We supply plug-in modules for network switches, and customers now link buildings up to 10 km apart. We need a 10G SFP+ long-reach optical transceiver, 200,000 a year.

1. **Link:** 10.3 Gbit/s each way over 10 km of single-mode fibre, at 1310 nm.
2. **Cage (SFF-8432):** section 13.55 x 8.55 mm, 47.5 mm from stop to rear, open underneath for the last 10.4 mm.
3. **Host connector (SFF-8431):** card edge 9.2 mm wide and 1.0 mm thick, its underside 2.25 mm above the housing's underside, its end 3.2 mm inside the rear.
4. **Fibre:** two LC ports to IEC 61754-20, 6.25 mm apart, nominally 4.69 mm square, with the ferrule's stop 9.9 mm behind the plug's catch.
5. **Front:** neighbouring cages stand at 14.25 mm pitch. Ahead of the stop, the closed module stays within 14 mm wide, 13.5 mm high and 10.5 mm long.
6. **Retention:** the cage's tongue takes a triangular post 2.65 mm long, 2.6 mm wide and 0.65 mm deep, with its locking face 2.5 mm behind the stop. It must hold a 90 N pull.
7. **Swapping:** live, from the front, without tools. Release by one finger under 10 N; insertion under 18 N; extraction under 12.5 N, with something to grip.
8. **Heat:** under 1 W, case 0 to 70 °C. Air at 1.5 m/s passes outside the cage only.
9. **Interference:** the housing touches the cage on all four sides near its mouth, even with 0.4 mm of play all on one side. Signal ground stays off the housing.
10. **Mass:** 25 g at most.
11. **Cost:** 1.50 US dollars a set for all hardware except optics and electronics.
12. **Maker:** a small-metalware shop with hand assembly. One machining set-up per piece at most; no equipment for dispensing or curing.

---

### What 13.55 by 8.55 mm has to hold

Positions run from the cage's stop (x, rearward) and the housing's underside (z, upward).

The two ports take 6.25 + 4.75 = 11 mm of a 14 mm front, so any handle must fold around them. Their floors lie about 1.4 mm above the underside. Within the cage, the latch must pass under them.

The governing cases are:

- 90 N on the latch post
- 12.5 N through the handle
- up to 1 W of heat, which can leave only through the housing's skin
- a cage wall that may touch the housing or stand 0.4 mm off it

### Choices that set the layout

| Question | Chosen | Alternative | Why it loses |
|---|---|---|---|
| Housing | Two zinc castings | Folded steel box | Ports, catches, optic cradles and pivots would need a second, moulded piece inside |
| Withdrawing the post | Rocking lever | Fixed post, with a slider that pushes the cage's tongue away | At 30° it needs 0.65 / tan 30° = 1.1 mm of travel, and it rubs the host's tongue at every release |
| Release | Swinging bail | Push button | Gives nothing to grip for the 12.5 N pull |
| Contact with the cage | Sprung metal fingers | Conductive foam ring | Foam drags and wears as the module slides in |

Aluminium would be lighter, but the design mass of 20 g already fits the 25 g limit. Zinc casts walls down to 0.6 mm with the ports and pivots formed in place, which serves the cost aim.

### Splitting the housing at the board

The connector fixes the board's underside at z = 2.25 mm, so the housing parts there. The board lies on the cover's ledges, under ledges in the body. It is 11.4 mm wide in an 11.85 mm bay, which leaves side walls of 0.85 mm, down to 0.6 mm where the label recesses meet the reliefs beside the optics.

The cover hooks into the body's side walls at the rear. One M1.6 x 4 screw at x = 15 mm closes it, with 3.2 mm of its length in the body. The cover's chin has a square shoulder, 1.4 mm deep and 11.8 mm wide but split by the lever's slot, that meets the cage.

### A latch that passes under the ports

The lever pivots at x = -4 mm. The bail's cam presses it 3.55 mm ahead of the pivot, and the post's face stands 6.5 mm behind.

- **Stroke:** the cam reaches 0.85 mm, less its 0.3 mm flat and a 0.1 mm gap, so it gives 0.45 mm. The post rises 0.45 x 6.5 / 3.55 = 0.82 mm, which clears its 0.65 mm depth by 0.17 mm.
- **Holding:** the pivot lies 0.075 mm below the post's middle, so a pull turns the post outward.
- **Load path:** stub axles 1.1 mm thick bear on seats in the cover. Their smaller ends have 0.25 mm of room behind them in the body's claws, so the seats take the pull.
- **Stress:** each stub carries 45 N about 0.63 mm from its root. That is 45 x 0.625 / 0.131 mm³ = 215 MPa, close to the yield of common zinc alloys. So short a stub is not a true beam, but the sum leaves no margin: the stubs must be thickened, then pull tested.

A coil spring returns the lever. Its rate is 73,000 x 0.25⁴ / (8 x 1.25³ x 13) = 1.4 N/mm. Fitted 1 mm short of its free length it gives about 1.4 N, and about 3 N with the post in.

### A handle folded round the nose

The snout is 12.4 mm wide, which leaves room for bail arms 0.65 mm thick. The bar lies over the nose. Swung 90° forward, the bail's soles meet the chin and it becomes the pull handle. Lugs on the body take its axle's pull.

Small nubs in the arms bite 0.045 mm a side into dimples in the snout and keep the bail shut. The cam touches the lever only after about 10°, when the nubs are out, so the two efforts don't peak together.

### Closing the mouth to interference

A stainless collar, 0.05 mm thick, wraps both castings. Its 23 short fingers crest 0.46 mm above the housing, more than the 0.4 mm play. A groove beneath lets them flatten. Their roots point rearward, so the cage's mouth rides up them.

Behind the ports stands a wall 5 mm thick. A conductive gasket closes it around both optics; with no dispensing equipment, this is a cut piece and not a bead. The optics have insulated receptacles, and their cans stand about 0.2 mm clear of the housing.

### Getting heat to the roof

The driver chip gives 0.35 W. A pedestal brings the roof within 1.15 mm of it, and a 4 x 4 mm pad fills the gap: 0.35 x 0.00115 / (3 x 0.000016) = 8 K. Without the pedestal the pad would be 3.45 mm thick and the rise 25 K. The same pad serves the laser's can.

### Making 200,000 sets

| Piece | Material | Process | What it asks of the shape |
|---|---|---|---|
| Body | Zinc, nickel plated | Die cast with three slides; one hole drilled and tapped | Ports drawn forwards, claws open to the front, draft on cores |
| Cover | Zinc, nickel plated | Die cast in two halves | Wells and seats open along the pull |
| Bail, latch lever | Zinc, nickel plated | Die cast | Parting through arms and axles; play for plating |
| Return spring | 301 stainless | Coiled, closed ends | Clear of solid at full lever travel |
| Collar | 301 stainless | Progressive die, then wrapped | Slits ending in round reliefs |
| Gasket | Conductive silicone | Cut from sheet | Plain outline, even thickness |
| Thermal pads | Filled silicone | Cut from sheet | One size for both places |
| Circuit board | FR4 | Etched, routed, populated | Copper clear of the housing's ledges |
| Labels | Polyester | Cut from film | Thinner than their recesses |

Bought in: the DFB laser transmitter, photodiode receiver, flex tails, driver chip and screw.

### Building it upside down

1. Populate the board and solder on the optics with their flex tails.
2. Lay the body on its roof, stick in both pads, then lower in the board with its optics, and the gasket.
3. Fit the bail in its open position and swing it shut, then fit the spring.
4. Set the lever on the spring and slide it 0.75 mm back into its claws.
5. Hook in the cover, which locks the lever's axles, and drive the screw.
6. Slide the collar on from the rear until it snaps in, then apply the labels.

### Check against the brief

| Need | Verdict |
|---|---|
| 1 Link | To be tested |
| 2 Cage | Met: 13.55 x 8.55 x 47.5 mm, open for the last 10.4 mm |
| 3 Card edge | Met: 9.2 x 1.0 mm, at the given height and depth |
| 4 Ports | Pitch and stop depth met; the opening drafts from 4.65 to 4.75 mm, to be gauged with plugs |
| 5 Front | Met: 13.9 of 14 mm wide, 11.9 of 13.5 mm high, 9.2 of 10.5 mm long |
| 6 Retention | Post size met; 90 N not shown, as the stub axles reach about their yield; to be tested once they are thicker |
| 7 Swapping | No tools, and the bail is the grip: met. Release estimated at 5 N; all three forces and live swapping to be tested |
| 8 Heat | Estimated at 0.8 W; power and case temperature to be tested |
| 9 Interference | Contact reaches 0.46 against 0.4 mm at nominal sizes, but isn't shown with casting tolerances or after fingers have set, both to be worked out; shielding and isolation to be tested |
| 10 Mass | Met: about 20 of 25 g |
| 11 Cost | Not costed: quotes must be gathered and summed against 1.50 US dollars; served by as-cast parts, one tapped hole, one screw and one pad size |
| 12 Maker | Met: of the metal pieces only the body is machined, in one set-up; nothing is dispensed or cured |

Also open before release:

- The slender bail arms should start to yield at about 17 N pressed against the open stop, and give way at about 28 N. Both are estimates. A hard push can exceed them, so the arms must be made deeper.
- Snout and bail widths must hold to about 0.03 mm for the nubs to click. The maker has yet to confirm this for plated castings; failing that, the nubs must bite deeper.
- With the module hard against one cage wall, the four fingers beside the collar's top corners may yield at their root notches, which must be reshaped.
- The seam between body and cover is a plain butt with play at the hooks, though behind the collar it lies inside the cage. If it leaks, it needs a lap.
- With the post in, the lever's tail can rise slightly into the ports' floors and touch a dust plug, so its top must be lowered there.
- Short walls on bail and lever have no draft yet; it must be added before the dies are cut.
- The driver's pin order is generic, so the board must be rerouted for the chip bought.

design.py (build123d, millimetres) builds the pieces and their assembly, and ends with product, the parts list, where each made piece names the folder of its shop programs. Its other words: bodies: what moves as one, the first standing still; joins: how the copies of a body hold; joints: a tree, each at 0 in the pose drawn; holds_by: the pair that keeps a setting, or hand, or load; lifted: off the floor for this move; flexible: thin and springy; stops: copies that meet at the end of a range; followers: pushed along until they touch; springs: their two ends; order: each copy with the way it comes from, and how far; show: about six seconds of the product at work; stands: false if it is held, hung or bolted down; mounted: what a wall, door or bench holds; part_of: the larger machine; yearly: how many are made in a year; spec: the ratings, loads, sizes and flows of such a product; turn: leaves its place by turning; tools: tool points with their payload.

FILE: design.py
"""10G SFP+ long-reach optical transceiver.

Housing and latch share one origin: x = 0 at the shoulder that meets the cage, z = 0 at the underside within the cage.
"""
from math import asin, cos, degrees, radians, sin

from build123d import *


# Housing within the cage, SFF-8432
LENGTH, WIDTH, HEIGHT = 47.5, 13.55, 8.55
OPENING_X = LENGTH - 10.4  # open underneath from here on, for the host's connector
SEAM = 2.25
EDGE_R = 0.4
TAPER_TOP, TAPER_FOOT = (44.7, 7.8), (41.3, 1.9)  # x where each lead-in starts, z where it ends
HOOK_X, HOOK_LOW, HOOK_HIGH = 36.1, 0.8, 1.05
RECESS = 0.15
TOP_RECESS_X, TOP_RECESS_W = (12.5, 44.2), 10.2
SIDE_RECESS_X, SIDE_RECESS_TOP = (11.3, 34.4), 7.2
ROOF, FLOOR, REAR_ROOF = 7.6, 0.7, 7.1  # inner faces
BAY_W, REAR_BAY_W = 11.85, 12.05
BULKHEAD_X = OPENING_X - 1.1
DRAFT, FIT_DRAFT = 2, 0.5
PLAY, RUN = 0.1, 0.05  # a side: between castings, and round an axle

# Nose
NOSE_W, NOSE_TOP, NOSE_FOOT = 13.9, 8.8, -1.4
FRONT_X, BROW_X, CHIN_X, SNOUT_W = -8.95, -7, -6.9, 12.4
CHEEK = [(-6.3, SEAM), (CHIN_X, 5), (-5.9, NOSE_TOP)]  # the arc that the bail's arms lie against
NOTCH_FOOT, NOTCH_TOP, NOTCH_RIB = 1.4, 2.65, 0.7
ARROW_X, ARROW_R = -1.4, 0.75
CHIN_BEVEL, STOP_W = 1.3, 11.8  # within this width the chin stays square, to meet the cage

# Duplex LC receptacle, IEC 61754-20
PORT, PORT_PITCH, PORT_Z = 4.69, 6.25, 3.75
PORT_LEAST, PORT_DRAFT = 4.65, 0.25  # the draft opens it to 4.75 at the mouth
CATCH_X = -5.8
STUB_X, PORT_END = CATCH_X + 9.9, CATCH_X + 8.7
KEY_W, KEY_TOP, LEDGE_Z, LEDGE_BEVEL = 3.45, 7.6, 6.8, 0.25
CATCH_GAP, CATCH_Z, WINDOW_END = 2.9, 8.15, -2.5
PORT_YS = (PORT_PITCH / 2, -PORT_PITCH / 2)  # transmit, receive

# Optics
SLEEVE_D, SLEEVE_L, FERRULE_D = 2.9, 4, 1.25
FLANGE_D, FLANGE_X = 4, (6.1, 7.1)
CRADLE_END, CRADLE_PLAY = 7.9, 0.06
CAP_X, LASER_D, DETECTOR_D = 8.8, 5.1, 4.7
HEADER_D, HEADER_X = 5.3, (11.1, 12.3)
CAN_GAP = 0.25  # keeps the cans, which are signal ground, off the housing
PIN_D, PIN_CIRCLE = 0.4, 2
FLEX_T, FLEX_W, FLEX_NECK, FLEX_LAP = 0.1, 4, 2.6, 1.7

# Conductive gasket: shuts the wall behind the ports, and presses the optics up into their cradles
GASKET_W, GASKET_T, GASKET_SQUEEZE = 11.8, 1, 0.25
GASKET_H = PORT_Z - FLOOR + GASKET_SQUEEZE
GASKET_X = (FLANGE_X[0] - 0.2, FLANGE_X[1] + 0.2)  # its groove, with room to bulge

# Bail
AXLE_D, AXLE_TOP = 1.2, 0.55  # the floor of the ports is thicker above it
BAIL_X, BAIL_Z, BAIL_SWING = CHIN_X - RUN - AXLE_D / 2, AXLE_TOP - AXLE_D / 2, 90  # the lever presses the axle up against the nose
BAIL_TOP, BAIL_BACK = 10.1, -4.3
TOE_X, SOLE_Z = -8.9, BAIL_Z - (CHIN_X - BAIL_X)  # swung open, the soles meet the chin
BOW = [(-8.45, 2), (-8.7, 5), (-7.3, 9.5)]  # the arms' front edge
BAR_FRONT, BAR_T, BAR_STEP, BAR_R = -6.9, 0.9, (1.2, 7.3), 1.4
ARM_Y = SNOUT_W / 2 + PLAY
NUB_Z, NUB_R, NUB_BITE = 4.7, 1, 0.045  # a nub in each arm clicks into a dimple in the snout
CAM_W, CAM_FLAT, CAM_LOBE = 4.4, 0.3, 0.85
LUG_Y = (3.3, 5.5)
TONGUE_Z = SOLE_Z - RUN

# Latch lever
LIP_X, LIP_Z, LEVER_W = (-9.2, -8.6), (-1.8, 0.5), 4.8
PIVOT_X, PIVOT_Z, PIVOT_D = -4, -0.4, 1.1  # below the post's middle, so that a pull holds the post out
JOURNAL_D, CLAW_PLAY = 0.8, 0.25  # the axles' ends, and their room behind, so that the cover takes a pull
CLAW_X, CLAW_Y, CLAW_FOOT = (PIVOT_X - 0.3, WINDOW_END - RUN), (3.65, 5), -1.5  # on the body, under the journals
POST_X, POST_L, POST_W, POST_H = 2.5, 2.65, 2.6, 0.65  # latch post, SFF-8432
TIP_X = POST_X + POST_L
TAIL_W, TAIL_T, RIB_W, RIB_Z = 4, 0.6, 1.2, 1.3  # the tail stays under the plugs, its rib between them
WING_X, WING_W = 3.4, 3.2  # the wings rest on the cover and set the post's height
LEVER_GAP = 0.15
PAD_Z = BAIL_Z - CAM_FLAT - PLAY  # clear of the cam until the bail has left its dimples
LEVER_SWING = degrees(asin((CAM_LOBE - CAM_FLAT - PLAY) / (PIVOT_X - BAIL_X)))  # draws the post 0.17 into the housing
LEVER_ROOM = 9.5  # pressed by its lip, it goes on until its wings meet the body
WING_STOP = PIVOT_Z + (TIP_X - PIVOT_X) * sin(radians(LEVER_ROOM)) + (RIB_Z - PIVOT_Z) * cos(radians(LEVER_ROOM))
LEVER_PLAN = [(LIP_X[0], LEVER_W / 2), (-1.5, LEVER_W / 2), (0, TAIL_W / 2), (POST_X, TAIL_W / 2), (TIP_X, 0.5)]

SPRING_X, SPRING_D, WIRE, COILS = 4.4, 1.5, 0.25, 13
SPRING_L, SPRING_FREE = 5.6, 6.6

# Screw
SCREW_X, SCREW_D, SCREW_PITCH, SCREW_L, HEAD_D, HEAD_H = 15, 1.6, 0.35, 4, 2.5, 0.9
SCREW_SEAT, TAP_DEPTH, DRILL_DEPTH, CLEAR_D = 1.45, 4, 4.8, 1.8

# EMI collar
COLLAR_T, COLLAR_X, COLLAR_GAP = 0.05, (0.2, 9.5), 4.6
REBATE = 2 * COLLAR_T  # the edge that leads into the cage lies below the housing's skin
GROOVE_L, GROOVE = 3.3, 0.33  # under the fingers and the band's edge, which bends with them
COLLAR_Y, COLLAR_TOP = WIDTH / 2 - REBATE, HEIGHT - REBATE  # inner faces
TONGUE_X, TONGUE_W = 11.7, (11.8, 10.6)
FINGER_ROOT, FINGER_PITCH, SLIT, RELIEF_D = 2.8, 1.45, 0.25, 0.4
FINGER = [(0.35, 21, 1), (1.05, -42, 0.95), (0.15, 0, 0)]  # straight, bend angle, inner radius; the crest spans the module's whole play in the cage
LEAF_ROOT, LEAF_END, LEAF_Y, LEAF_W = 8.8, 4.1, 2.45, 1.8
LEAF = [(0.2, 17, 0.6), (0.55, -34, 4), (0.63, 0, 0)]
DENT_X, DENT_Z, DENT_L, DENT_W, DENT_SLIT = 4, 5.7, 1.55, 1.1, 0.13
DENT = [(0.1, -16, 0.6), (1.1, 0, 0)]  # lanced, since spring strip tears in so deep a dimple
TOP_ROW, SIDE_ROW = (0, 12.4, 9), (4.6, 6.7, 5)  # middle, width and number of fingers
RAIL_Z = SIDE_ROW[0] - SIDE_ROW[1] / 2 - SLIT  # the corners below this stay whole
FOOT_ROW = (COLLAR_GAP / 2 + 1.4, 2.8, 2)
TUCK_X, TUCK_SLOT, TUCK_R, TUCK_LEG = (8, COLLAR_X[1]), 1.2, 0.2, 0.35  # both ends hook into a slot in the cover
TUCK = [((COLLAR_GAP - TUCK_SLOT) / 2 - TUCK_R, -90, TUCK_R), (TUCK_LEG, 0, 0)]

# Circuit board; card edge to SFF-8431
BOARD_X, BOARD_W, BOARD_T = (17, LENGTH - 3.2), 11.4, 1
CARD_W, CARD_X = 9.2, OPENING_X
KEY_X, KEY_D = 33.5, 1.5
LEDGE_X, LEDGE_Y, LEDGE_L = 20.5, 5.25, 1.2
BOARD_TOP = SEAM + BOARD_T
DRIVER_AT, DRIVER, CHIP_H = (26.3, 2.6), 4, 0.9
PAD_T, PAD_SQUEEZE, LASER_PAD_X = 1.5, 0.35, 10.4
PEDESTAL_Z = BOARD_TOP + CHIP_H + PAD_T - PAD_SQUEEZE

# Labels
LABEL_T = 0.1
TOP_LABEL, TOP_LABEL_X = (30.5, 9), 28
SIDE_LABEL, SIDE_LABEL_X, SIDE_LABEL_Z = (20, 4), 22.5, 4.7

LIFT = -LIP_Z[0]
CUT = Mode.SUBTRACT


def block(xs, width, zs, ys=(0,), mode=Mode.ADD):
    """Boxes between two x and two z, centred on each y."""
    with Locations(*[(sum(xs) / 2, y, sum(zs) / 2) for y in ys]):
        Box(xs[1] - xs[0], width, zs[1] - zs[0], mode=mode)


def both_sides(half):
    """A plan outline from its half at +y."""
    return half + [(x, -y) for x, y in reversed(half)]


def strip(legs, thickness, width):
    """A bent strip that starts along +x with its underside at z = 0."""
    with BuildPart() as bent:
        with BuildSketch(Plane.XZ):
            with BuildLine():
                end, way = Vector(0, thickness / 2), Vector(1, 0)
                for length, angle, radius in legs:
                    end = Line(end, end + way * length) @ 1
                    if angle:
                        arc = JernArc(end, way, radius + thickness / 2, angle)
                        end, way = arc @ 1, arc % 1
            trace(line_width=thickness)
        extrude(amount=width / 2, both=True)
    return bent.part


def collar_rebate():
    """The room that body and cover leave for the collar"""
    with BuildPart() as rebate:
        for length, depth, radius in ((COLLAR_X[1] + PLAY, REBATE, EDGE_R), (GROOVE_L, GROOVE, EDGE_R / 2)):
            with BuildSketch(Plane.YZ):
                with Locations((0, HEIGHT / 2)):
                    Rectangle(WIDTH + 1, HEIGHT + 1)
                    RectangleRounded(WIDTH - 2 * depth, HEIGHT - 2 * depth, radius, mode=CUT)
            extrude(amount=length)
    return rebate.part


def port_core():
    """One LC port with the keyway for the plug's latch, about y = 0."""
    with BuildPart() as core:
        with BuildSketch(Plane.YZ.offset(PORT_END)):
            with Locations((0, PORT_Z)):
                Rectangle(PORT_LEAST, PORT_LEAST)
                Rectangle(KEY_W, KEY_TOP - PORT_Z, align=(Align.CENTER, Align.MIN))
        extrude(amount=FRONT_X - PORT_END, taper=-PORT_DRAFT)
    return core.part


def nubs(radius, mode=Mode.ADD):
    """The domes of the bail's detent, facing in from both sides"""
    centre = SNOUT_W / 2 - NUB_BITE + NUB_R
    with Locations(*[Plane((BAIL_X, side * centre, NUB_Z), z_dir=(0, -side, 0)) for side in (1, -1)]):
        Sphere(radius, arc_size1=57, align=None, mode=mode)


def make_body():
    with BuildPart() as body:
        # Section within the cage, with the lead-ins and the hooks for the cover
        with BuildSketch(Plane.XZ) as side:
            Polygon((0, SEAM), (OPENING_X + 0.1, SEAM), (OPENING_X + 0.1, HOOK_HIGH), (HOOK_X, HOOK_LOW), (HOOK_X, 0),
                    (TAPER_FOOT[0], 0), (LENGTH, TAPER_FOOT[1]), (LENGTH, TAPER_TOP[1]), (TAPER_TOP[0], HEIGHT), (0, HEIGHT), align=None)
            fillet(side.vertices().group_by(Axis.X)[-1].sort_by(Axis.Y)[0], 0.8)
            fillet(side.vertices().filter_by(lambda v: v.X in (TAPER_TOP[0], TAPER_FOOT[0])), 3)
        extrude(amount=WIDTH / 2, both=True)
        fillet(body.edges().filter_by(lambda e: e.center().Z > TAPER_TOP[1] and abs(e.center().Y) > 1), EDGE_R)
        add(collar_rebate(), mode=CUT)
        with BuildSketch(Plane.XY.offset(HEIGHT)):
            Polygon(*both_sides([(COLLAR_X[1], TONGUE_W[0] / 2), (TONGUE_X, TONGUE_W[1] / 2)]), align=None)
            offset(amount=PLAY)
        extrude(amount=-REBATE, mode=CUT)

        # Label recesses, and pockets for the collar's dents
        with BuildSketch(Plane.XY.offset(HEIGHT)):
            with Locations((sum(TOP_RECESS_X) / 2, 0)):
                RectangleRounded(TOP_RECESS_X[1] - TOP_RECESS_X[0], TOP_RECESS_W, 0.9)
        extrude(amount=-RECESS, mode=CUT)
        with BuildSketch(Plane.XZ.offset(WIDTH / 2), Plane.XZ.offset(RECESS - WIDTH / 2)):
            with Locations((sum(SIDE_RECESS_X) / 2, 1)):
                RectangleRounded(SIDE_RECESS_X[1] - SIDE_RECESS_X[0], SIDE_RECESS_TOP - 1, 0.9, align=(Align.CENTER, Align.MIN))
        extrude(amount=-RECESS, mode=CUT)
        block((DENT_X + 0.1, DENT_X + DENT_L - 0.18), 1.05, (DENT_Z - 0.8, DENT_Z + 0.8), (WIDTH / 2, -WIDTH / 2), CUT)

        # Nose: cheeks, and the narrower snout that the bail swings past
        with BuildSketch(Plane.XZ):
            with BuildLine():
                ThreePointArc(*CHEEK)
                Polyline(CHEEK[2], (0, NOSE_TOP), (0, SEAM), CHEEK[0])
            make_face()
        extrude(amount=NOSE_W / 2, both=True)
        fillet(body.edges().filter_by(Axis.X).group_by(Axis.Z)[-1], EDGE_R)
        block((FRONT_X, WINDOW_END), SNOUT_W, (FLOOR, LEDGE_Z))
        block((BROW_X, 0), SNOUT_W, (LEDGE_Z, NOSE_TOP))
        nubs(NUB_R + 0.03, CUT)

        # Lugs that wrap the bail's axle and take its pull, and claws, open to the front, that carry the lever against cam and spring
        with BuildSketch(Plane.XZ):
            with Locations((BAIL_X + AXLE_D / 3, FLOOR)):
                Trapezoid(3, FLOOR - AXLE_TOP, 30, rotation=180, align=(Align.CENTER, Align.MIN))
        extrude(amount=SNOUT_W / 2, both=True)
        with BuildSketch(Plane.XZ.offset(LUG_Y[0]), Plane.XZ.offset(-LUG_Y[1])):
            Polygon((FRONT_X, SOLE_Z + RUN), (BAIL_X, SOLE_Z + RUN), (BAIL_X, FLOOR), (FRONT_X, FLOOR), align=None)
            with Locations((BAIL_X, AXLE_TOP)):
                SlotOverall(4, AXLE_D + 2 * RUN, rotation=90, align=(Align.MAX, Align.CENTER), mode=CUT)
        extrude(amount=LUG_Y[1] - LUG_Y[0])
        with BuildSketch(Plane.XZ.offset(CLAW_Y[0]), Plane.XZ.offset(-CLAW_Y[1])):
            with Locations((CLAW_X[0], CLAW_FOOT)):
                Rectangle(CLAW_X[1] - CLAW_X[0], FLOOR - CLAW_FOOT, align=Align.MIN)
            with Locations((PIVOT_X + JOURNAL_D / 2 + CLAW_PLAY, PIVOT_Z - JOURNAL_D / 2)):
                RectangleRounded(3 * JOURNAL_D, JOURNAL_D + LEVER_GAP, JOURNAL_D / 2, align=(Align.MAX, Align.MIN), mode=CUT)
        extrude(amount=CLAW_Y[1] - CLAW_Y[0])

        # LC ports, latch windows with their catches, corner notches and arrows
        with Locations(*[(0, y, 0) for y in PORT_YS]):
            add(port_core(), mode=CUT)
        block((FRONT_X, CATCH_X), PORT, (LEDGE_Z, CATCH_Z), PORT_YS, CUT)
        block((FRONT_X, CATCH_X), CATCH_GAP, (LEDGE_Z, NOSE_TOP), PORT_YS, CUT)
        block((CATCH_X, WINDOW_END), PORT, (LEDGE_Z, NOSE_TOP), PORT_YS, CUT)
        with BuildSketch(Plane.YZ.offset(FRONT_X)):
            with Locations(*[(y, LEDGE_Z) for y in PORT_YS]):
                Trapezoid(KEY_W + 2 * (LEDGE_BEVEL + RUN), 2 * LEDGE_BEVEL, 45, rotation=180, align=(Align.CENTER, Align.MIN))
        extrude(amount=WINDOW_END - FRONT_X, mode=CUT)
        with BuildSketch(Plane.XZ.offset(NOTCH_RIB / 2), Plane.XZ.offset(-NOTCH_RIB / 2 - PORT_PITCH)) as notch:
            Polygon((FRONT_X, NOTCH_FOOT), (BROW_X, NOTCH_FOOT), (BROW_X, NOTCH_TOP), (FRONT_X, NOTCH_TOP), align=None)
            fillet(notch.vertices().group_by(Axis.X)[-1].sort_by(Axis.Y)[0], 0.6)
        extrude(amount=PORT_PITCH, mode=CUT)
        with BuildSketch(Plane.XY.offset(NOSE_TOP)):
            for y, turn, shift in zip(PORT_YS, (180, 0), (0.2, -0.2)):
                with Locations((ARROW_X + shift, y)):
                    RegularPolygon(ARROW_R, 3, rotation=turn)
        extrude(amount=-RECESS, mode=CUT)

        # Wall behind the ports: cradles for the optics, grooves for their flanges and the gasket
        for (start, end), d, play in (((PORT_END, CRADLE_END + 0.3), SLEEVE_D, CRADLE_PLAY), ((FLANGE_X[0] - CRADLE_PLAY, FLANGE_X[1]), FLANGE_D + PLAY, 0)):
            with BuildSketch(Plane.YZ.offset(start)):
                with Locations(*[(y, (PORT_Z - play) / 2) for y in PORT_YS]):
                    SlotCenterToCenter(PORT_Z, d + play, rotation=90)
            extrude(amount=end - start, mode=CUT)
        block(GASKET_X, GASKET_W, (SEAM, PORT_Z), mode=CUT)

        # Stop for the lever's wings, room for its rib, and the spring's pocket, set forward as the lever swings
        block((0, TIP_X + LEVER_GAP), PORT_PITCH, (SEAM, WING_STOP), mode=CUT)
        with BuildSketch(Plane((SPRING_X - PLAY, 0, RIB_Z + SPRING_L))):
            Circle(SPRING_D / 2 + LEVER_GAP)
        extrude(amount=-SPRING_L, taper=-1.5, mode=CUT)

        # Bay for optics and board, with a pedestal for the thermal pad and the screw's boss
        with BuildSketch(Plane.XY.offset(SEAM)):
            with Locations((CRADLE_END, 0)):
                RectangleRounded(BULKHEAD_X - CRADLE_END, BAY_W, 0.7, align=(Align.MIN, Align.CENTER))
        extrude(amount=ROOF - SEAM, taper=DRAFT, mode=CUT)
        with BuildSketch(Plane((*DRIVER_AT, PEDESTAL_Z))):
            RectangleRounded(DRIVER, DRIVER, 0.5)
        extrude(amount=ROOF - PEDESTAL_Z, taper=-DRAFT)
        boss_face = Plane((SCREW_X, 0, SEAM))
        with BuildSketch(boss_face):
            Circle(SCREW_D)
        extrude(amount=ROOF - SEAM, taper=-DRAFT)

        # Open bay for the host's connector, SFF-8432, behind a bulkhead that the board passes under
        with BuildSketch():
            with Locations((OPENING_X, 0)):
                RectangleRounded(LENGTH, REAR_BAY_W, 0.5, align=(Align.MIN, Align.CENTER))
        extrude(amount=REAR_ROOF, taper=FIT_DRAFT, mode=CUT)
        for z in (ROOF, REAR_ROOF):
            fillet(body.edges().filter_by_position(Axis.Z, z - 0.01, z + 0.01).filter_by(
                lambda e: CRADLE_END < e.center().X < LENGTH - 1 and abs(e.center().Y) < REAR_BAY_W / 2), 0.3)
        block((BULKHEAD_X - 1, OPENING_X + 1), BAY_W, (0, BOARD_TOP + PLAY), mode=CUT)
        block((BULKHEAD_X - 1, OPENING_X + 1), 2 * LEDGE_Y, (0, BOARD_TOP + 3 * PLAY), mode=CUT)

        # Reliefs in the side walls, beside the optics' cans
        with BuildSketch(Plane.XY.offset(SEAM)):
            with Locations(((CAP_X + HEADER_X[1]) / 2, 0)):
                RectangleRounded(HEADER_X[1] - CAP_X + 2 * CAN_GAP, PORT_PITCH + HEADER_D + 2 * CAN_GAP, 0.3)
        extrude(amount=HEADER_D / 2, taper=FIT_DRAFT, mode=CUT)

        # Ledges, side guides and keys for the board, and the tapped hole
        for y, z in ((LEDGE_Y, BOARD_TOP + PLAY), (BOARD_W / 2 + PLAY, SEAM)):
            with BuildSketch(Plane.XY.offset(z)):
                with GridLocations(0, y + BAY_W / 2 + PLAY, 1, 2), Locations((LEDGE_X, 0)):
                    Rectangle(LEDGE_L, BAY_W / 2 + PLAY - y)
            extrude(amount=ROOF - z, taper=-DRAFT)
        with BuildSketch(Plane.XY.offset(SEAM + PLAY)):
            with Locations((KEY_X, BOARD_W / 2), (KEY_X, -BOARD_W / 2)):
                Circle(KEY_D / 2 - PLAY)
        extrude(amount=ROOF - SEAM, taper=-DRAFT)
        for d, depth in ((SCREW_D, TAP_DEPTH), (SCREW_D - SCREW_PITCH, DRILL_DEPTH)):
            with BuildSketch(boss_face):
                Circle(d / 2)
            extrude(amount=depth, mode=CUT)
    return body.part

def make_cover():
    with BuildPart() as cover:
        # Tray, ending in the tongues that hook into the body
        with BuildSketch(Plane.XZ):
            Polygon((0, 0), (HOOK_X - 0.3, 0), (HOOK_X - 0.3, HOOK_LOW + PLAY), (OPENING_X, HOOK_HIGH + PLAY), (OPENING_X, SEAM), (0, SEAM), align=None)
        extrude(amount=WIDTH / 2, both=True)
        fillet(cover.edges().filter_by(Axis.X).group_by(Axis.Z)[0], EDGE_R)
        block((HOOK_X - 1, OPENING_X), BAY_W - 2 * PLAY, (0, SEAM))
        add(collar_rebate(), mode=CUT)

        # Chin under the nose, which stops the bail when open, with tongues under its axle
        with BuildSketch(Plane.XZ):
            with BuildLine():
                TangentArc((CHIN_X, BAIL_Z), CHEEK[0], tangent=(0, 1))
                Polyline(CHEEK[0], (0, SEAM), (0, -0.3), (-CHIN_BEVEL, NOSE_FOOT), (CHIN_X, NOSE_FOOT), (CHIN_X, BAIL_Z))
            make_face()
        extrude(amount=NOSE_W / 2, both=True)
        fillet(cover.edges().filter_by(Axis.X).group_by(Axis.Z)[0], EDGE_R)
        chamfer(cover.edges().filter_by(Axis.X).group_by(Axis.Z)[-1].filter_by(lambda e: abs(e.center().Y) > WIDTH / 2 + PLAY), PLAY)
        block((-CHIN_BEVEL, 0), STOP_W, (NOSE_FOOT, 0))
        block((FRONT_X, WINDOW_END + PLAY), SNOUT_W + 2 * PLAY, (AXLE_TOP - PLAY, SEAM), mode=CUT)
        block((CHIN_X, CHIN_X + PLAY), 2 * LUG_Y[1], (TONGUE_Z, SEAM), mode=CUT)
        block((FRONT_X, CHIN_X), 2 * LUG_Y[1], (NOSE_FOOT, TONGUE_Z))

        # Inner floor of the ports, groove for the gasket, and wells under optics and board
        block((WINDOW_END, PORT_END), PORT_PITCH + PORT + PLAY, (PORT_Z - PORT / 2 - 0.02, SEAM), mode=CUT)
        block(GASKET_X, GASKET_W, (FLOOR, SEAM), mode=CUT)
        with BuildSketch(Plane.XY.offset(SEAM)):
            for start, end, width in ((CRADLE_END, BOARD_X[0] - 0.5, BAY_W - 0.7), (CRADLE_END, BULKHEAD_X, 2 * LEDGE_Y)):
                with Locations((start, 0)):
                    RectangleRounded(end - start, width, 0.6, align=(Align.MIN, Align.CENTER))
        extrude(amount=FLOOR - SEAM, taper=DRAFT, mode=CUT)
        block((BULKHEAD_X - 1, OPENING_X), 2 * LEDGE_Y, (SEAM - 0.25, SEAM), mode=CUT)

        # Slot for the lever, ledges under its wings, seats that lock its axles in the body's claws and take its pull, and windows for the claws
        with BuildSketch(Plane.XY.offset(NOSE_FOOT)):
            Polygon(*both_sides(LEVER_PLAN), align=None)
            with Locations((CLAW_X[1], sum(CLAW_Y) / 2), (CLAW_X[1], -sum(CLAW_Y) / 2)):
                Rectangle(CLAW_X[1] - PIVOT_X + PIVOT_D / 2, CLAW_Y[1] - CLAW_Y[0], align=(Align.MAX, Align.CENTER))
            offset(amount=LEVER_GAP)
        extrude(amount=SEAM - NOSE_FOOT, mode=CUT)
        block((PORT_END, TIP_X + LEVER_GAP), WING_W + 2 * LEVER_GAP, (FLOOR, SEAM), mode=CUT)
        with BuildSketch(Plane.XZ):
            with Locations((PIVOT_X, PIVOT_Z + 0.5)):
                SlotCenterToCenter(1, PIVOT_D + 2 * RUN, rotation=90)
        extrude(amount=CLAW_Y[0], both=True, mode=CUT)

        # Slot for the collar's hooks, under a rib, and the screw's seat
        slot_top = REBATE + TUCK_R + TUCK_LEG + PLAY
        block((CRADLE_END - PLAY, TUCK_X[1] + FLOOR), 2 * TUCK_SLOT, (FLOOR, slot_top + 0.6))
        with BuildSketch(Plane.YZ.offset(TUCK_X[0] - PLAY)):
            Polygon(*[(y, z) for z, y in both_sides([(REBATE, TUCK_SLOT / 2 + TUCK_R), (REBATE + TUCK_R, TUCK_SLOT / 2), (slot_top, TUCK_SLOT / 2)])], align=None)
        extrude(amount=TUCK_X[1] - TUCK_X[0] + 2 * PLAY, dir=(1, 0, 0), mode=CUT)
        with BuildSketch(Plane((SCREW_X, 0, SEAM))):
            Circle(HEAD_D / 2 + 0.75)
        extrude(amount=FLOOR - SEAM, taper=-DRAFT)
        with Locations(Plane((SCREW_X, 0, 0), z_dir=(0, 0, -1))):
            CounterBoreHole(CLEAR_D / 2, HEAD_D / 2 + 0.15, SCREW_SEAT)
    return cover.part


def make_bail():
    heel = (CHIN_X - RUN, SOLE_Z + AXLE_D / 2)
    rest = [(x - PLAY, z) for x, z in CHEEK]
    with BuildPart() as bail:
        # Bowed arms; their tops rest on the nose
        with BuildSketch(Plane.XZ) as arm:
            with BuildLine():
                TangentArc(heel, (BAIL_X, SOLE_Z), tangent=(0, -1))
                Polyline((BAIL_X, SOLE_Z), (TOE_X, SOLE_Z), (TOE_X, FLOOR), BOW[0])
                bow = ThreePointArc(*BOW)
                TangentArc((BAR_FRONT + 0.5, BAIL_TOP), bow @ 1, tangent=(-1, 0))
                Polyline((BAR_FRONT + 0.5, BAIL_TOP), (BAIL_BACK, BAIL_TOP), (BAIL_BACK, NOSE_TOP), rest[2])
                ThreePointArc(*rest)
                TangentArc((heel[0], BAIL_Z), rest[0], tangent=(0, 1))
                Line((heel[0], BAIL_Z), heel)
            make_face()
            fillet(arm.vertices().filter_by(lambda v: v.X < BAIL_X and v.Y > 0), 1.4)
        extrude(amount=NOSE_W / 2, both=True)
        fillet(bail.edges().filter_by(lambda e: e.center().X < BOW[2][0] and e.center().Z > BOW[0][1] and abs(e.center().Y) > ARM_Y), EDGE_R / 2)
        with BuildSketch(Plane.YZ):
            RectangleRounded(NOSE_W, 2 * BAIL_TOP, 0.8)
            RectangleRounded(2 * ARM_Y, 2 * (NOSE_TOP + 0.2), 0.3, mode=CUT)
            with Locations((0, NOSE_TOP)):
                Trapezoid(11, BAIL_TOP - BAR_T - NOSE_TOP, 20, align=(Align.CENTER, Align.MIN), mode=CUT)
        extrude(amount=FRONT_X, mode=Mode.INTERSECT)

        # Top bar: set back between the arms, hollowed behind, with a shallow step in front
        with BuildSketch():
            with BuildLine():
                ThreePointArc((BAIL_BACK, 5.3), (BAIL_BACK - 0.65, 0), (BAIL_BACK, -5.3))
                FilletPolyline((BAIL_BACK, -5.3), (BAIL_BACK, -NOSE_W / 2), (FRONT_X, -NOSE_W / 2), radius=BAR_R)
                Line((FRONT_X, -NOSE_W / 2), (FRONT_X, NOSE_W / 2))
                FilletPolyline((FRONT_X, NOSE_W / 2), (BAIL_BACK, NOSE_W / 2), (BAIL_BACK, 5.3), radius=BAR_R)
            make_face()
        extrude(amount=BAIL_TOP + 1, both=True, mode=Mode.INTERSECT)
        block((FRONT_X, BAR_FRONT), 2 * ARM_Y, (LEDGE_Z, BAIL_TOP), mode=CUT)
        block((FRONT_X, BAR_FRONT + BAR_STEP[0]), BAR_STEP[1], (BAIL_TOP - RECESS, BAIL_TOP), mode=CUT)
        nubs(NUB_R)

        # Toes, reaching in under the nose
        toe_w = ARM_Y - LUG_Y[1] - PLAY
        block((TOE_X, BAIL_X), toe_w, (SOLE_Z, AXLE_TOP - PLAY), (ARM_Y - toe_w / 2, toe_w / 2 - ARM_Y))

        # Axle with the cam in its middle: a flat that clears the lever, a lobe that rocks it
        axle = Plane.XZ.shift_origin((BAIL_X, 0, BAIL_Z))
        with BuildSketch(axle):
            Circle(AXLE_D / 2)
        extrude(amount=ARM_Y, both=True)
        block((TOE_X, CHIN_X), LEVER_W + 4 * LEVER_GAP, (SOLE_Z, BAIL_Z - CAM_FLAT), mode=CUT)
        with BuildSketch(axle):
            with Locations((-CAM_LOBE, 0)):
                SlotOverall(CAM_LOBE + CAM_FLAT, 2 * CAM_FLAT, align=(Align.MIN, Align.CENTER))
        extrude(amount=CAM_W / 2, both=True)
    return bail.part


def make_latch_lever():
    belly, hub, knee = NOSE_FOOT + 0.2, PIVOT_Z + PIVOT_D / 2 + 0.15, (-1, 1)
    neck = (WINDOW_END + 0.5, hub)  # clears the floor of the ports as the lever slides into its claws
    with BuildPart() as lever:
        with BuildSketch(Plane.XZ) as side:
            Polygon((LIP_X[0], LIP_Z[0]), (LIP_X[1] + 0.2, LIP_Z[0]), (BROW_X, belly), (-1.5, belly), (-0.1, 0),
                    (TIP_X, 0), (TIP_X, RIB_Z), (WING_X, RIB_Z), (WING_X - 0.2, TAIL_T), (PORT_END - 0.1, TAIL_T), knee,
                    neck, (PIVOT_X - 0.6, hub), (-6, PAD_Z), (LIP_X[1], PAD_Z), (LIP_X[1], LIP_Z[1]), (LIP_X[0], LIP_Z[1]), align=None)
            fillet(side.vertices().group_by(Axis.X)[0], 0.25)
        extrude(amount=LEVER_W / 2, both=True)
        with BuildSketch() as plan:
            Polygon(*both_sides(LEVER_PLAN), align=None)
            fillet(plan.vertices().group_by(Axis.X)[0], 0.2)
        extrude(amount=2, both=True, mode=Mode.INTERSECT)

        # Axles, rib, wings, and a pip for the spring
        with Locations(Plane.XZ.shift_origin((PIVOT_X, 0, PIVOT_Z))):
            Cylinder(PIVOT_D / 2, 2 * (CLAW_Y[0] - LEVER_GAP))
            Cylinder(JOURNAL_D / 2, 2 * CLAW_Y[1])
        with BuildSketch(Plane.XZ):
            Polygon(neck, (WING_X, hub), (WING_X, RIB_Z), (knee[0], RIB_Z), align=None)
        extrude(amount=RIB_W / 2, both=True)
        block((WING_X, TIP_X), WING_W, (FLOOR, RIB_Z))
        with BuildSketch(Plane((SPRING_X, 0, RIB_Z))):
            Circle(SPRING_D / 2 - WIRE - RUN)
        extrude(amount=2 * WIRE, taper=12)

        # Triangular post with a square locking face and a ramp
        with BuildSketch():
            Polygon(*both_sides([(POST_X, POST_W / 2), (TIP_X, 0.3)]), align=None)
        extrude(amount=POST_H, dir=(0, 0, -1))
        with BuildSketch(Plane.XZ):
            Polygon((POST_X + 1, -POST_H), (TIP_X, -POST_H), (TIP_X, -0.1), align=None)
        extrude(amount=POST_W, both=True, mode=CUT)
    return lever.part


def make_return_spring():
    with BuildPart() as spring:
        with BuildSketch():
            Circle(SPRING_D / 2)
            Circle(SPRING_D / 2 - WIRE, mode=CUT)
        extrude(amount=SPRING_L)
    return spring.part


def make_emi_gasket():
    """Drawn free, from its foot: a saddle for each flange."""
    with BuildPart() as gasket:
        with BuildSketch():
            Rectangle(GASKET_W, GASKET_H, align=(Align.CENTER, Align.MIN))
            with Locations(*[(y, GASKET_H) for y in PORT_YS]):
                Circle(FLANGE_D / 2, mode=CUT)
        extrude(amount=GASKET_T)
    return gasket.part


def finger_row(width, count):
    """Arched fingers side by side, from their roots along +x."""
    with BuildPart() as row:
        add(strip(FINGER, COLLAR_T, width))
        with GridLocations(0, FINGER_PITCH, 1, count - 1):
            Box(2 * FINGER_ROOT, SLIT, 2, mode=CUT)
    return row.part


def make_emi_collar():
    forward = (-1, 0, 0)
    rows = [(Plane((FINGER_ROOT, 0, COLLAR_TOP), forward, (0, 0, 1)), TOP_ROW)]
    for side in (1, -1):
        rows += [(Plane((FINGER_ROOT, side * COLLAR_Y, SIDE_ROW[0]), forward, (0, side, 0)), SIDE_ROW),
                 (Plane((FINGER_ROOT, side * FOOT_ROW[0], REBATE), forward, (0, 0, -1)), FOOT_ROW)]
    with BuildPart() as collar:
        # Band, open underneath for the latch post, with a tongue on top and a hook at each end
        with BuildSketch(Plane.YZ.offset(COLLAR_X[0])):
            with Locations((0, HEIGHT / 2)):
                RectangleRounded(2 * (COLLAR_Y + COLLAR_T), COLLAR_TOP - REBATE + 2 * COLLAR_T, EDGE_R + COLLAR_T)
                RectangleRounded(2 * COLLAR_Y, COLLAR_TOP - REBATE, EDGE_R, mode=CUT)
            Rectangle(COLLAR_GAP, 1, mode=CUT)
        extrude(amount=COLLAR_X[1] - COLLAR_X[0])
        with BuildSketch(Plane.XY.offset(COLLAR_TOP + COLLAR_T)) as tongue:
            Polygon(*both_sides([(COLLAR_X[1], TONGUE_W[0] / 2), (TONGUE_X, TONGUE_W[1] / 2)]), align=None)
            fillet(tongue.vertices().group_by(Axis.X)[-1], 0.4)
        extrude(amount=-COLLAR_T)
        for side in (1, -1):
            with Locations(Plane((sum(TUCK_X) / 2, side * COLLAR_GAP / 2, REBATE), (0, -side, 0), (0, 0, -1))):
                add(strip(TUCK, COLLAR_T, TUCK_X[1] - TUCK_X[0]))

        # Rows of short fingers, their slits ending in round reliefs
        block((0, FINGER_ROOT), WIDTH + 1, (RAIL_Z, NOSE_TOP), mode=CUT)
        block((0, FINGER_ROOT), 2 * (FOOT_ROW[0] + SLIT) + FOOT_ROW[1], (-1, 1), mode=CUT)
        for root, (_, width, count) in rows:
            with Locations(root):
                add(finger_row(width, count))
                with GridLocations(0, FINGER_PITCH, 1, count - 1):
                    Cylinder(RELIEF_D / 2, 1, mode=CUT)
        with Locations(Plane.XZ.shift_origin((FINGER_ROOT, 0, RAIL_Z))):
            Cylinder(RELIEF_D / 2, WIDTH, mode=CUT)

        # Two long fingers on top, and a dent in each side that catches in the body
        block((LEAF_END, LEAF_ROOT), LEAF_W + 2 * SLIT, (ROOF, NOSE_TOP), (LEAF_Y, -LEAF_Y), CUT)
        block((DENT_X, DENT_X + DENT_L), WIDTH + 1, (DENT_Z - DENT_W / 2 - DENT_SLIT, DENT_Z + DENT_W / 2 + DENT_SLIT), mode=CUT)
        for side in (1, -1):
            with Locations(Plane((LEAF_ROOT, side * LEAF_Y, COLLAR_TOP), forward, (0, 0, 1))):
                add(strip(LEAF, COLLAR_T, LEAF_W))
                with GridLocations(0, LEAF_W + SLIT, 1, 2):
                    Cylinder(RELIEF_D / 2, 1, mode=CUT)
            with Locations(Plane((DENT_X, side * COLLAR_Y, DENT_Z), (1, 0, 0), (0, side, 0))):
                add(strip(DENT, COLLAR_T, DENT_W))
    return collar.part


def board_outline():
    with BuildSketch() as outline:
        Polygon(*both_sides([(BOARD_X[0], BOARD_W / 2), (CARD_X, BOARD_W / 2), (CARD_X, CARD_W / 2), (BOARD_X[1], CARD_W / 2)]), align=None)
        fillet(outline.vertices(), 0.5)
        with Locations((KEY_X, BOARD_W / 2), (KEY_X, -BOARD_W / 2)):
            Circle(KEY_D / 2, mode=CUT)
    return outline.sketch


def make_circuit_board():
    with BuildPart() as board:
        extrude(board_outline(), BOARD_T, dir=(0, 0, 1))
    return board.part


def make_optic(cap_d):
    """An LC receptacle on a sealed can, about the x axis."""
    steps = [(STUB_X - SLEEVE_L, SLEEVE_D), (FLANGE_X[0], FLANGE_D), (FLANGE_X[1], SLEEVE_D), (CRADLE_END + 0.3, FLANGE_D),
             (CAP_X, cap_d), (HEADER_X[0], HEADER_D), (HEADER_X[1], 0)]
    with BuildPart() as optic:
        for (start, d), (end, _) in zip(steps, steps[1:]):
            with BuildSketch(Plane.YZ.offset(start)):
                Circle(d / 2)
            extrude(amount=end - start)
        with Locations(Plane.YZ.offset(steps[0][0]).reverse()):
            CounterSinkHole(FERRULE_D / 2, FERRULE_D / 2 + 0.3, SLEEVE_L)
        with BuildSketch(Plane.YZ.offset(HEADER_X[1])):
            with PolarLocations(PIN_CIRCLE / 2, 4, 45):
                Circle(PIN_D / 2)
        extrude(amount=0.5)
    return optic.part


def make_flex_tail():
    """From the header's pins over a loop down to the board, about the optic's axis."""
    x, z = HEADER_X[1] + FLEX_T / 2, BOARD_TOP - PORT_Z + FLEX_T / 2
    with BuildPart() as flex:
        with BuildSketch(Plane.XZ):
            with BuildLine():
                FilletPolyline((x, -1.8), (x, 3.2), (BOARD_X[0] - 0.6, z), (BOARD_X[0] + FLEX_LAP, z), radius=0.7)
            trace(line_width=FLEX_T)
        extrude(amount=FLEX_W / 2, both=True)
        block((x + 0.5, BOARD_X[0]), 1, (-1, 4), (FLEX_NECK / 2 + 0.5, -FLEX_NECK / 2 - 0.5), CUT)
        with BuildSketch(Plane.YZ.offset(HEADER_X[1])):
            with PolarLocations(PIN_CIRCLE / 2, 4, 45):
                Circle(PIN_D / 2 + 0.05)
        extrude(amount=FLEX_T, mode=CUT)
    return flex.part


def make_screw():
    with BuildPart() as screw:
        Cylinder(HEAD_D / 2, HEAD_H, align=(Align.CENTER, Align.CENTER, Align.MIN))
        fillet(screw.edges().group_by(Axis.Z)[-1], 0.3)
        block((-HEAD_D, HEAD_D), 0.4, (HEAD_H / 2, HEAD_H), mode=CUT)
        Cylinder(SCREW_D / 2, SCREW_L, align=(Align.CENTER, Align.CENTER, Align.MAX))
        chamfer(screw.edges().group_by(Axis.Z)[0], 0.2)
    return screw.part


def make_slab(length, width, thickness, radius):
    with BuildPart() as slab:
        with BuildSketch():
            RectangleRounded(length, width, radius)
        extrude(amount=thickness)
    return slab.part


def make_thermal_pad():
    return make_slab(DRIVER, DRIVER, PAD_T, 0.5)


def make_top_label():
    return make_slab(*TOP_LABEL, LABEL_T, 0.2)


def make_side_label():
    return make_slab(*SIDE_LABEL, LABEL_T, 0.2)


def at(x=0, y=0, z=0, turn=(0, 0, 0)):
    return Location((x, y, z + LIFT), turn)


if __name__ == "__main__":
    flex_tail = make_flex_tail()
    assembly = Compound(children=[
        at() * make_body(),  # Body-1
        at() * make_cover(),  # Cover-1
        at() * make_bail(),  # Bail-1
        at() * make_latch_lever(),  # Latch lever-1
        at(SPRING_X, 0, RIB_Z) * make_return_spring(),  # Return spring-1
        at(FLANGE_X[0], 0, FLOOR, (90, 90, 0)) * make_emi_gasket(),  # EMI gasket-1
        at() * make_emi_collar(),  # EMI collar-1
        at(z=SEAM) * make_circuit_board(),  # Circuit board-1
        at(*DRIVER_AT, BOARD_TOP) * make_slab(DRIVER, DRIVER, CHIP_H, 0.1),  # Laser driver-1
        at(0, PORT_YS[0], PORT_Z) * make_optic(LASER_D),  # Transmitter-1
        at(0, PORT_YS[1], PORT_Z) * make_optic(DETECTOR_D),  # Receiver-1
        *[at(0, y, PORT_Z) * flex_tail for y in PORT_YS],  # Flex tail
        at(*DRIVER_AT, BOARD_TOP + CHIP_H) * make_thermal_pad(),  # Thermal pad-1
        at(LASER_PAD_X, PORT_YS[0], ROOF - PAD_T) * make_thermal_pad(),  # Thermal pad-2
        at(SCREW_X, 0, SCREW_SEAT, (180, 0, 0)) * make_screw(),  # Screw-1
        at(TOP_LABEL_X, 0, HEIGHT - RECESS) * make_top_label(),  # Top label-1
        at(SIDE_LABEL_X, RECESS - WIDTH / 2, SIDE_LABEL_Z, (90, 0, 0)) * make_side_label(),  # Side label-1
    ])

DOWN = [0, 0, -1]
BAIL_AXIS = {"at": [BAIL_X, 0, BAIL_Z + LIFT], "axis": [0, -1, 0]}
product = {
    "name": "10G SFP+ LR optical transceiver",
    "yearly": 200000,
    "part_of": "network switch",
    "stands": False,
    "mounted": ["Body-1"],  # the cage guides body and cover, and holds the lever's post

    "pieces": {
        "Body": {"folder": "body", "material": "zinc", "finish": "nickel"},
        "Cover": {"folder": "cover", "material": "zinc", "finish": "nickel"},
        "Bail": {"folder": "bail", "material": "zinc", "finish": "nickel"},
        "Latch lever": {"folder": "latch_lever", "material": "zinc", "finish": "nickel"},
        "Return spring": {"folder": "return_spring", "material": "stainless spring steel 301", "finish": "stainless steel"},
        "EMI gasket": {"folder": "emi_gasket", "material": "silicone", "finish": "dark grey rubber"},  # filled with nickel-graphite, so that it conducts
        "EMI collar": {"folder": "emi_collar", "material": "stainless spring steel 301", "finish": "stainless steel", "flexible": True},
        "Circuit board": {"folder": "circuit_board", "material": "FR4", "finish": "green plastic"},
        "Thermal pad": {"folder": "thermal_pad", "material": "silicone", "finish": "grey rubber"},  # ceramic-filled gap pad, 3 W/mK
        "Top label": {"folder": "top_label", "material": "PET", "finish": "white plastic"},
        "Side label": {"folder": "side_label", "material": "PET", "finish": "light grey plastic"},
        "Laser driver": {"bought": "laser driver chip 11.3 Gb/s QFN-24 4 x 4, 3.3 V 0.35 W", "finish": "black plastic", "grams": 0.04},  # a generic pin order
        "Transmitter": {"bought": "TOSA 10 Gb/s 1310 nm DFB laser with isolator and insulated LC receptacle, 0.1 W", "material": "stainless steel 304", "finish": "stainless steel", "grams": 0.9},
        "Receiver": {"bought": "ROSA 10 Gb/s PIN photodiode with preamplifier and insulated LC receptacle, 3.3 V 0.1 W", "material": "stainless steel 304", "finish": "stainless steel", "grams": 0.9},
        "Flex tail": {"bought": "polyimide flex tail for a 10 Gb/s TO can, 6 pads", "finish": "#c8781e plastic", "grams": 0.01, "flexible": True},
        "Screw": {"bought": "spectacle screw M1.6 x 4, head 2.5, slotted, stainless, with thread lock", "material": "stainless steel 304", "finish": "stainless steel", "grams": 0.09,
                  "threads": [{"male": True, "d": SCREW_D, "pitch": SCREW_PITCH, "from": [0, 0, 0], "to": [0, 0, -SCREW_L]}]},
    },
    "bodies": {"housing": ["Body-1"], "bail": ["Bail-1"], "lever": ["Latch lever-1"]},
    "joins": [
        ["Laser driver-1", "Circuit board-1", "solder"],
        ["Thermal pad-1", "Body-1", "glue"], ["Thermal pad-2", "Body-1", "glue"],  # held by their own tack, then squeezed against chip and laser
        ["Flex tail-1", "Transmitter-1", "solder"], ["Flex tail-2", "Receiver-1", "solder"],
        ["Flex tail-1", "Circuit board-1", "solder"], ["Flex tail-2", "Circuit board-1", "solder"],
        ["EMI collar-1", "Body-1", "snap"], ["Top label-1", "Body-1", "glue"], ["Side label-1", "Body-1", "glue"],
    ],
    "joints": [
        {"name": "bail", "type": "hinge", "on": "housing", "moves": "bail", **BAIL_AXIS, "range": [0, BAIL_SWING],
         "holds_by": ["Bail-1", "Body-1"], "lifted": True},
        {"name": "latch", "type": "hinge", "on": "housing", "moves": "lever", "at": [PIVOT_X, 0, PIVOT_Z + LIFT], "axis": [0, -1, 0],
         "range": [0, LEVER_ROOM], "lifted": True},
    ],
    "stops": [{"joint": "bail", "at": 0, "between": ["Bail-1", "Body-1"]}, {"joint": "bail", "at": BAIL_SWING, "between": ["Bail-1", "Cover-1"]},
              {"joint": "latch", "at": 0, "between": ["Latch lever-1", "Cover-1"]}, {"joint": "latch", "at": LEVER_ROOM, "between": ["Latch lever-1", "Body-1"]}],
    "followers": [{"joint": "latch", "between": ["Latch lever-1", "Bail-1"], "toward": -1}],
    "springs": [{"copy": "Return spring-1", "from": ["lever", [SPRING_X, 0, RIB_Z + LIFT]], "to": ["housing", [SPRING_X, 0, RIB_Z + SPRING_L + LIFT]]}],
    "order": [
        {"put": ["Body-1"]},
        {"put": ["Thermal pad-1", "Thermal pad-2"], "from": DOWN, "travel": 10},
        {"group": "engine", "steps": [
            {"put": ["Circuit board-1"]},
            {"put": ["Laser driver-1"], "from": [0, 0, 1], "travel": 5},  # placed and reflowed with the board's other parts
            {"put": ["Flex tail-1", "Flex tail-2"], "from": [0, 0, 1], "travel": 5},
            {"put": ["Transmitter-1", "Receiver-1"], "from": [-1, 0, 0], "travel": 5}]},
        {"put": ["@engine"], "from": DOWN, "travel": 12},
        {"put": ["EMI gasket-1"], "from": DOWN, "travel": 6},
        {"put": ["Bail-1"], "turn": {**BAIL_AXIS, "angle": BAIL_SWING}, "from": DOWN, "travel": 8},
        {"put": ["Return spring-1"], "from": DOWN, "travel": 10},
        {"put": ["Latch lever-1"], "path": [[CLAW_X[0] - PIVOT_X - JOURNAL_D / 2 - RUN, 0, 0], [0, 0, -6]]},  # pip into the spring, then back into the claws
        {"put": ["Cover-1"], "turn": {"at": [OPENING_X, 0, SEAM + LIFT], "axis": [0, -1, 0], "angle": 6}, "path": [[-1.5, 0, 0], [0, 0, -8]]},
        {"put": ["Screw-1"], "from": DOWN, "travel": 8},
        {"put": ["EMI collar-1"], "from": [1, 0, 0], "travel": 50},  # sprung open, until it closes into its rebate and dents and hooks drop in
        {"put": ["Top label-1"], "from": [0, 0, 1], "travel": 5},
        {"put": ["Side label-1"], "from": [0, -1, 0], "travel": 5},
    ],
    "show": [{"move": {"bail": BAIL_SWING}, "seconds": 2}, {"move": {"bail": BAIL_SWING}, "seconds": 1}, {"move": {"bail": 0}, "seconds": 2}],
    "spec": {
        "size": [56.7, NOSE_W, None], "grams": 20, "volts": 3.3, "watts": 0.8, "celsius": [0, 70],
        "mates": [["Body-1", "SFP module"], ["Body-1", "LC adapter"]],
        "swap": {"pull": [-1, 0, 0], "grip": "Bail-1", "release": "bail", "tools": False},
        "work": [{"drive": "bail", "by": "finger", "out": "latch", "travel": LEVER_SWING}],
        "loads": [{"on": "Latch lever-1", "newtons": 90, "way": [1, 0, 0], "at": [POST_X, 0, LIFT - POST_H / 2]}],
    },
}
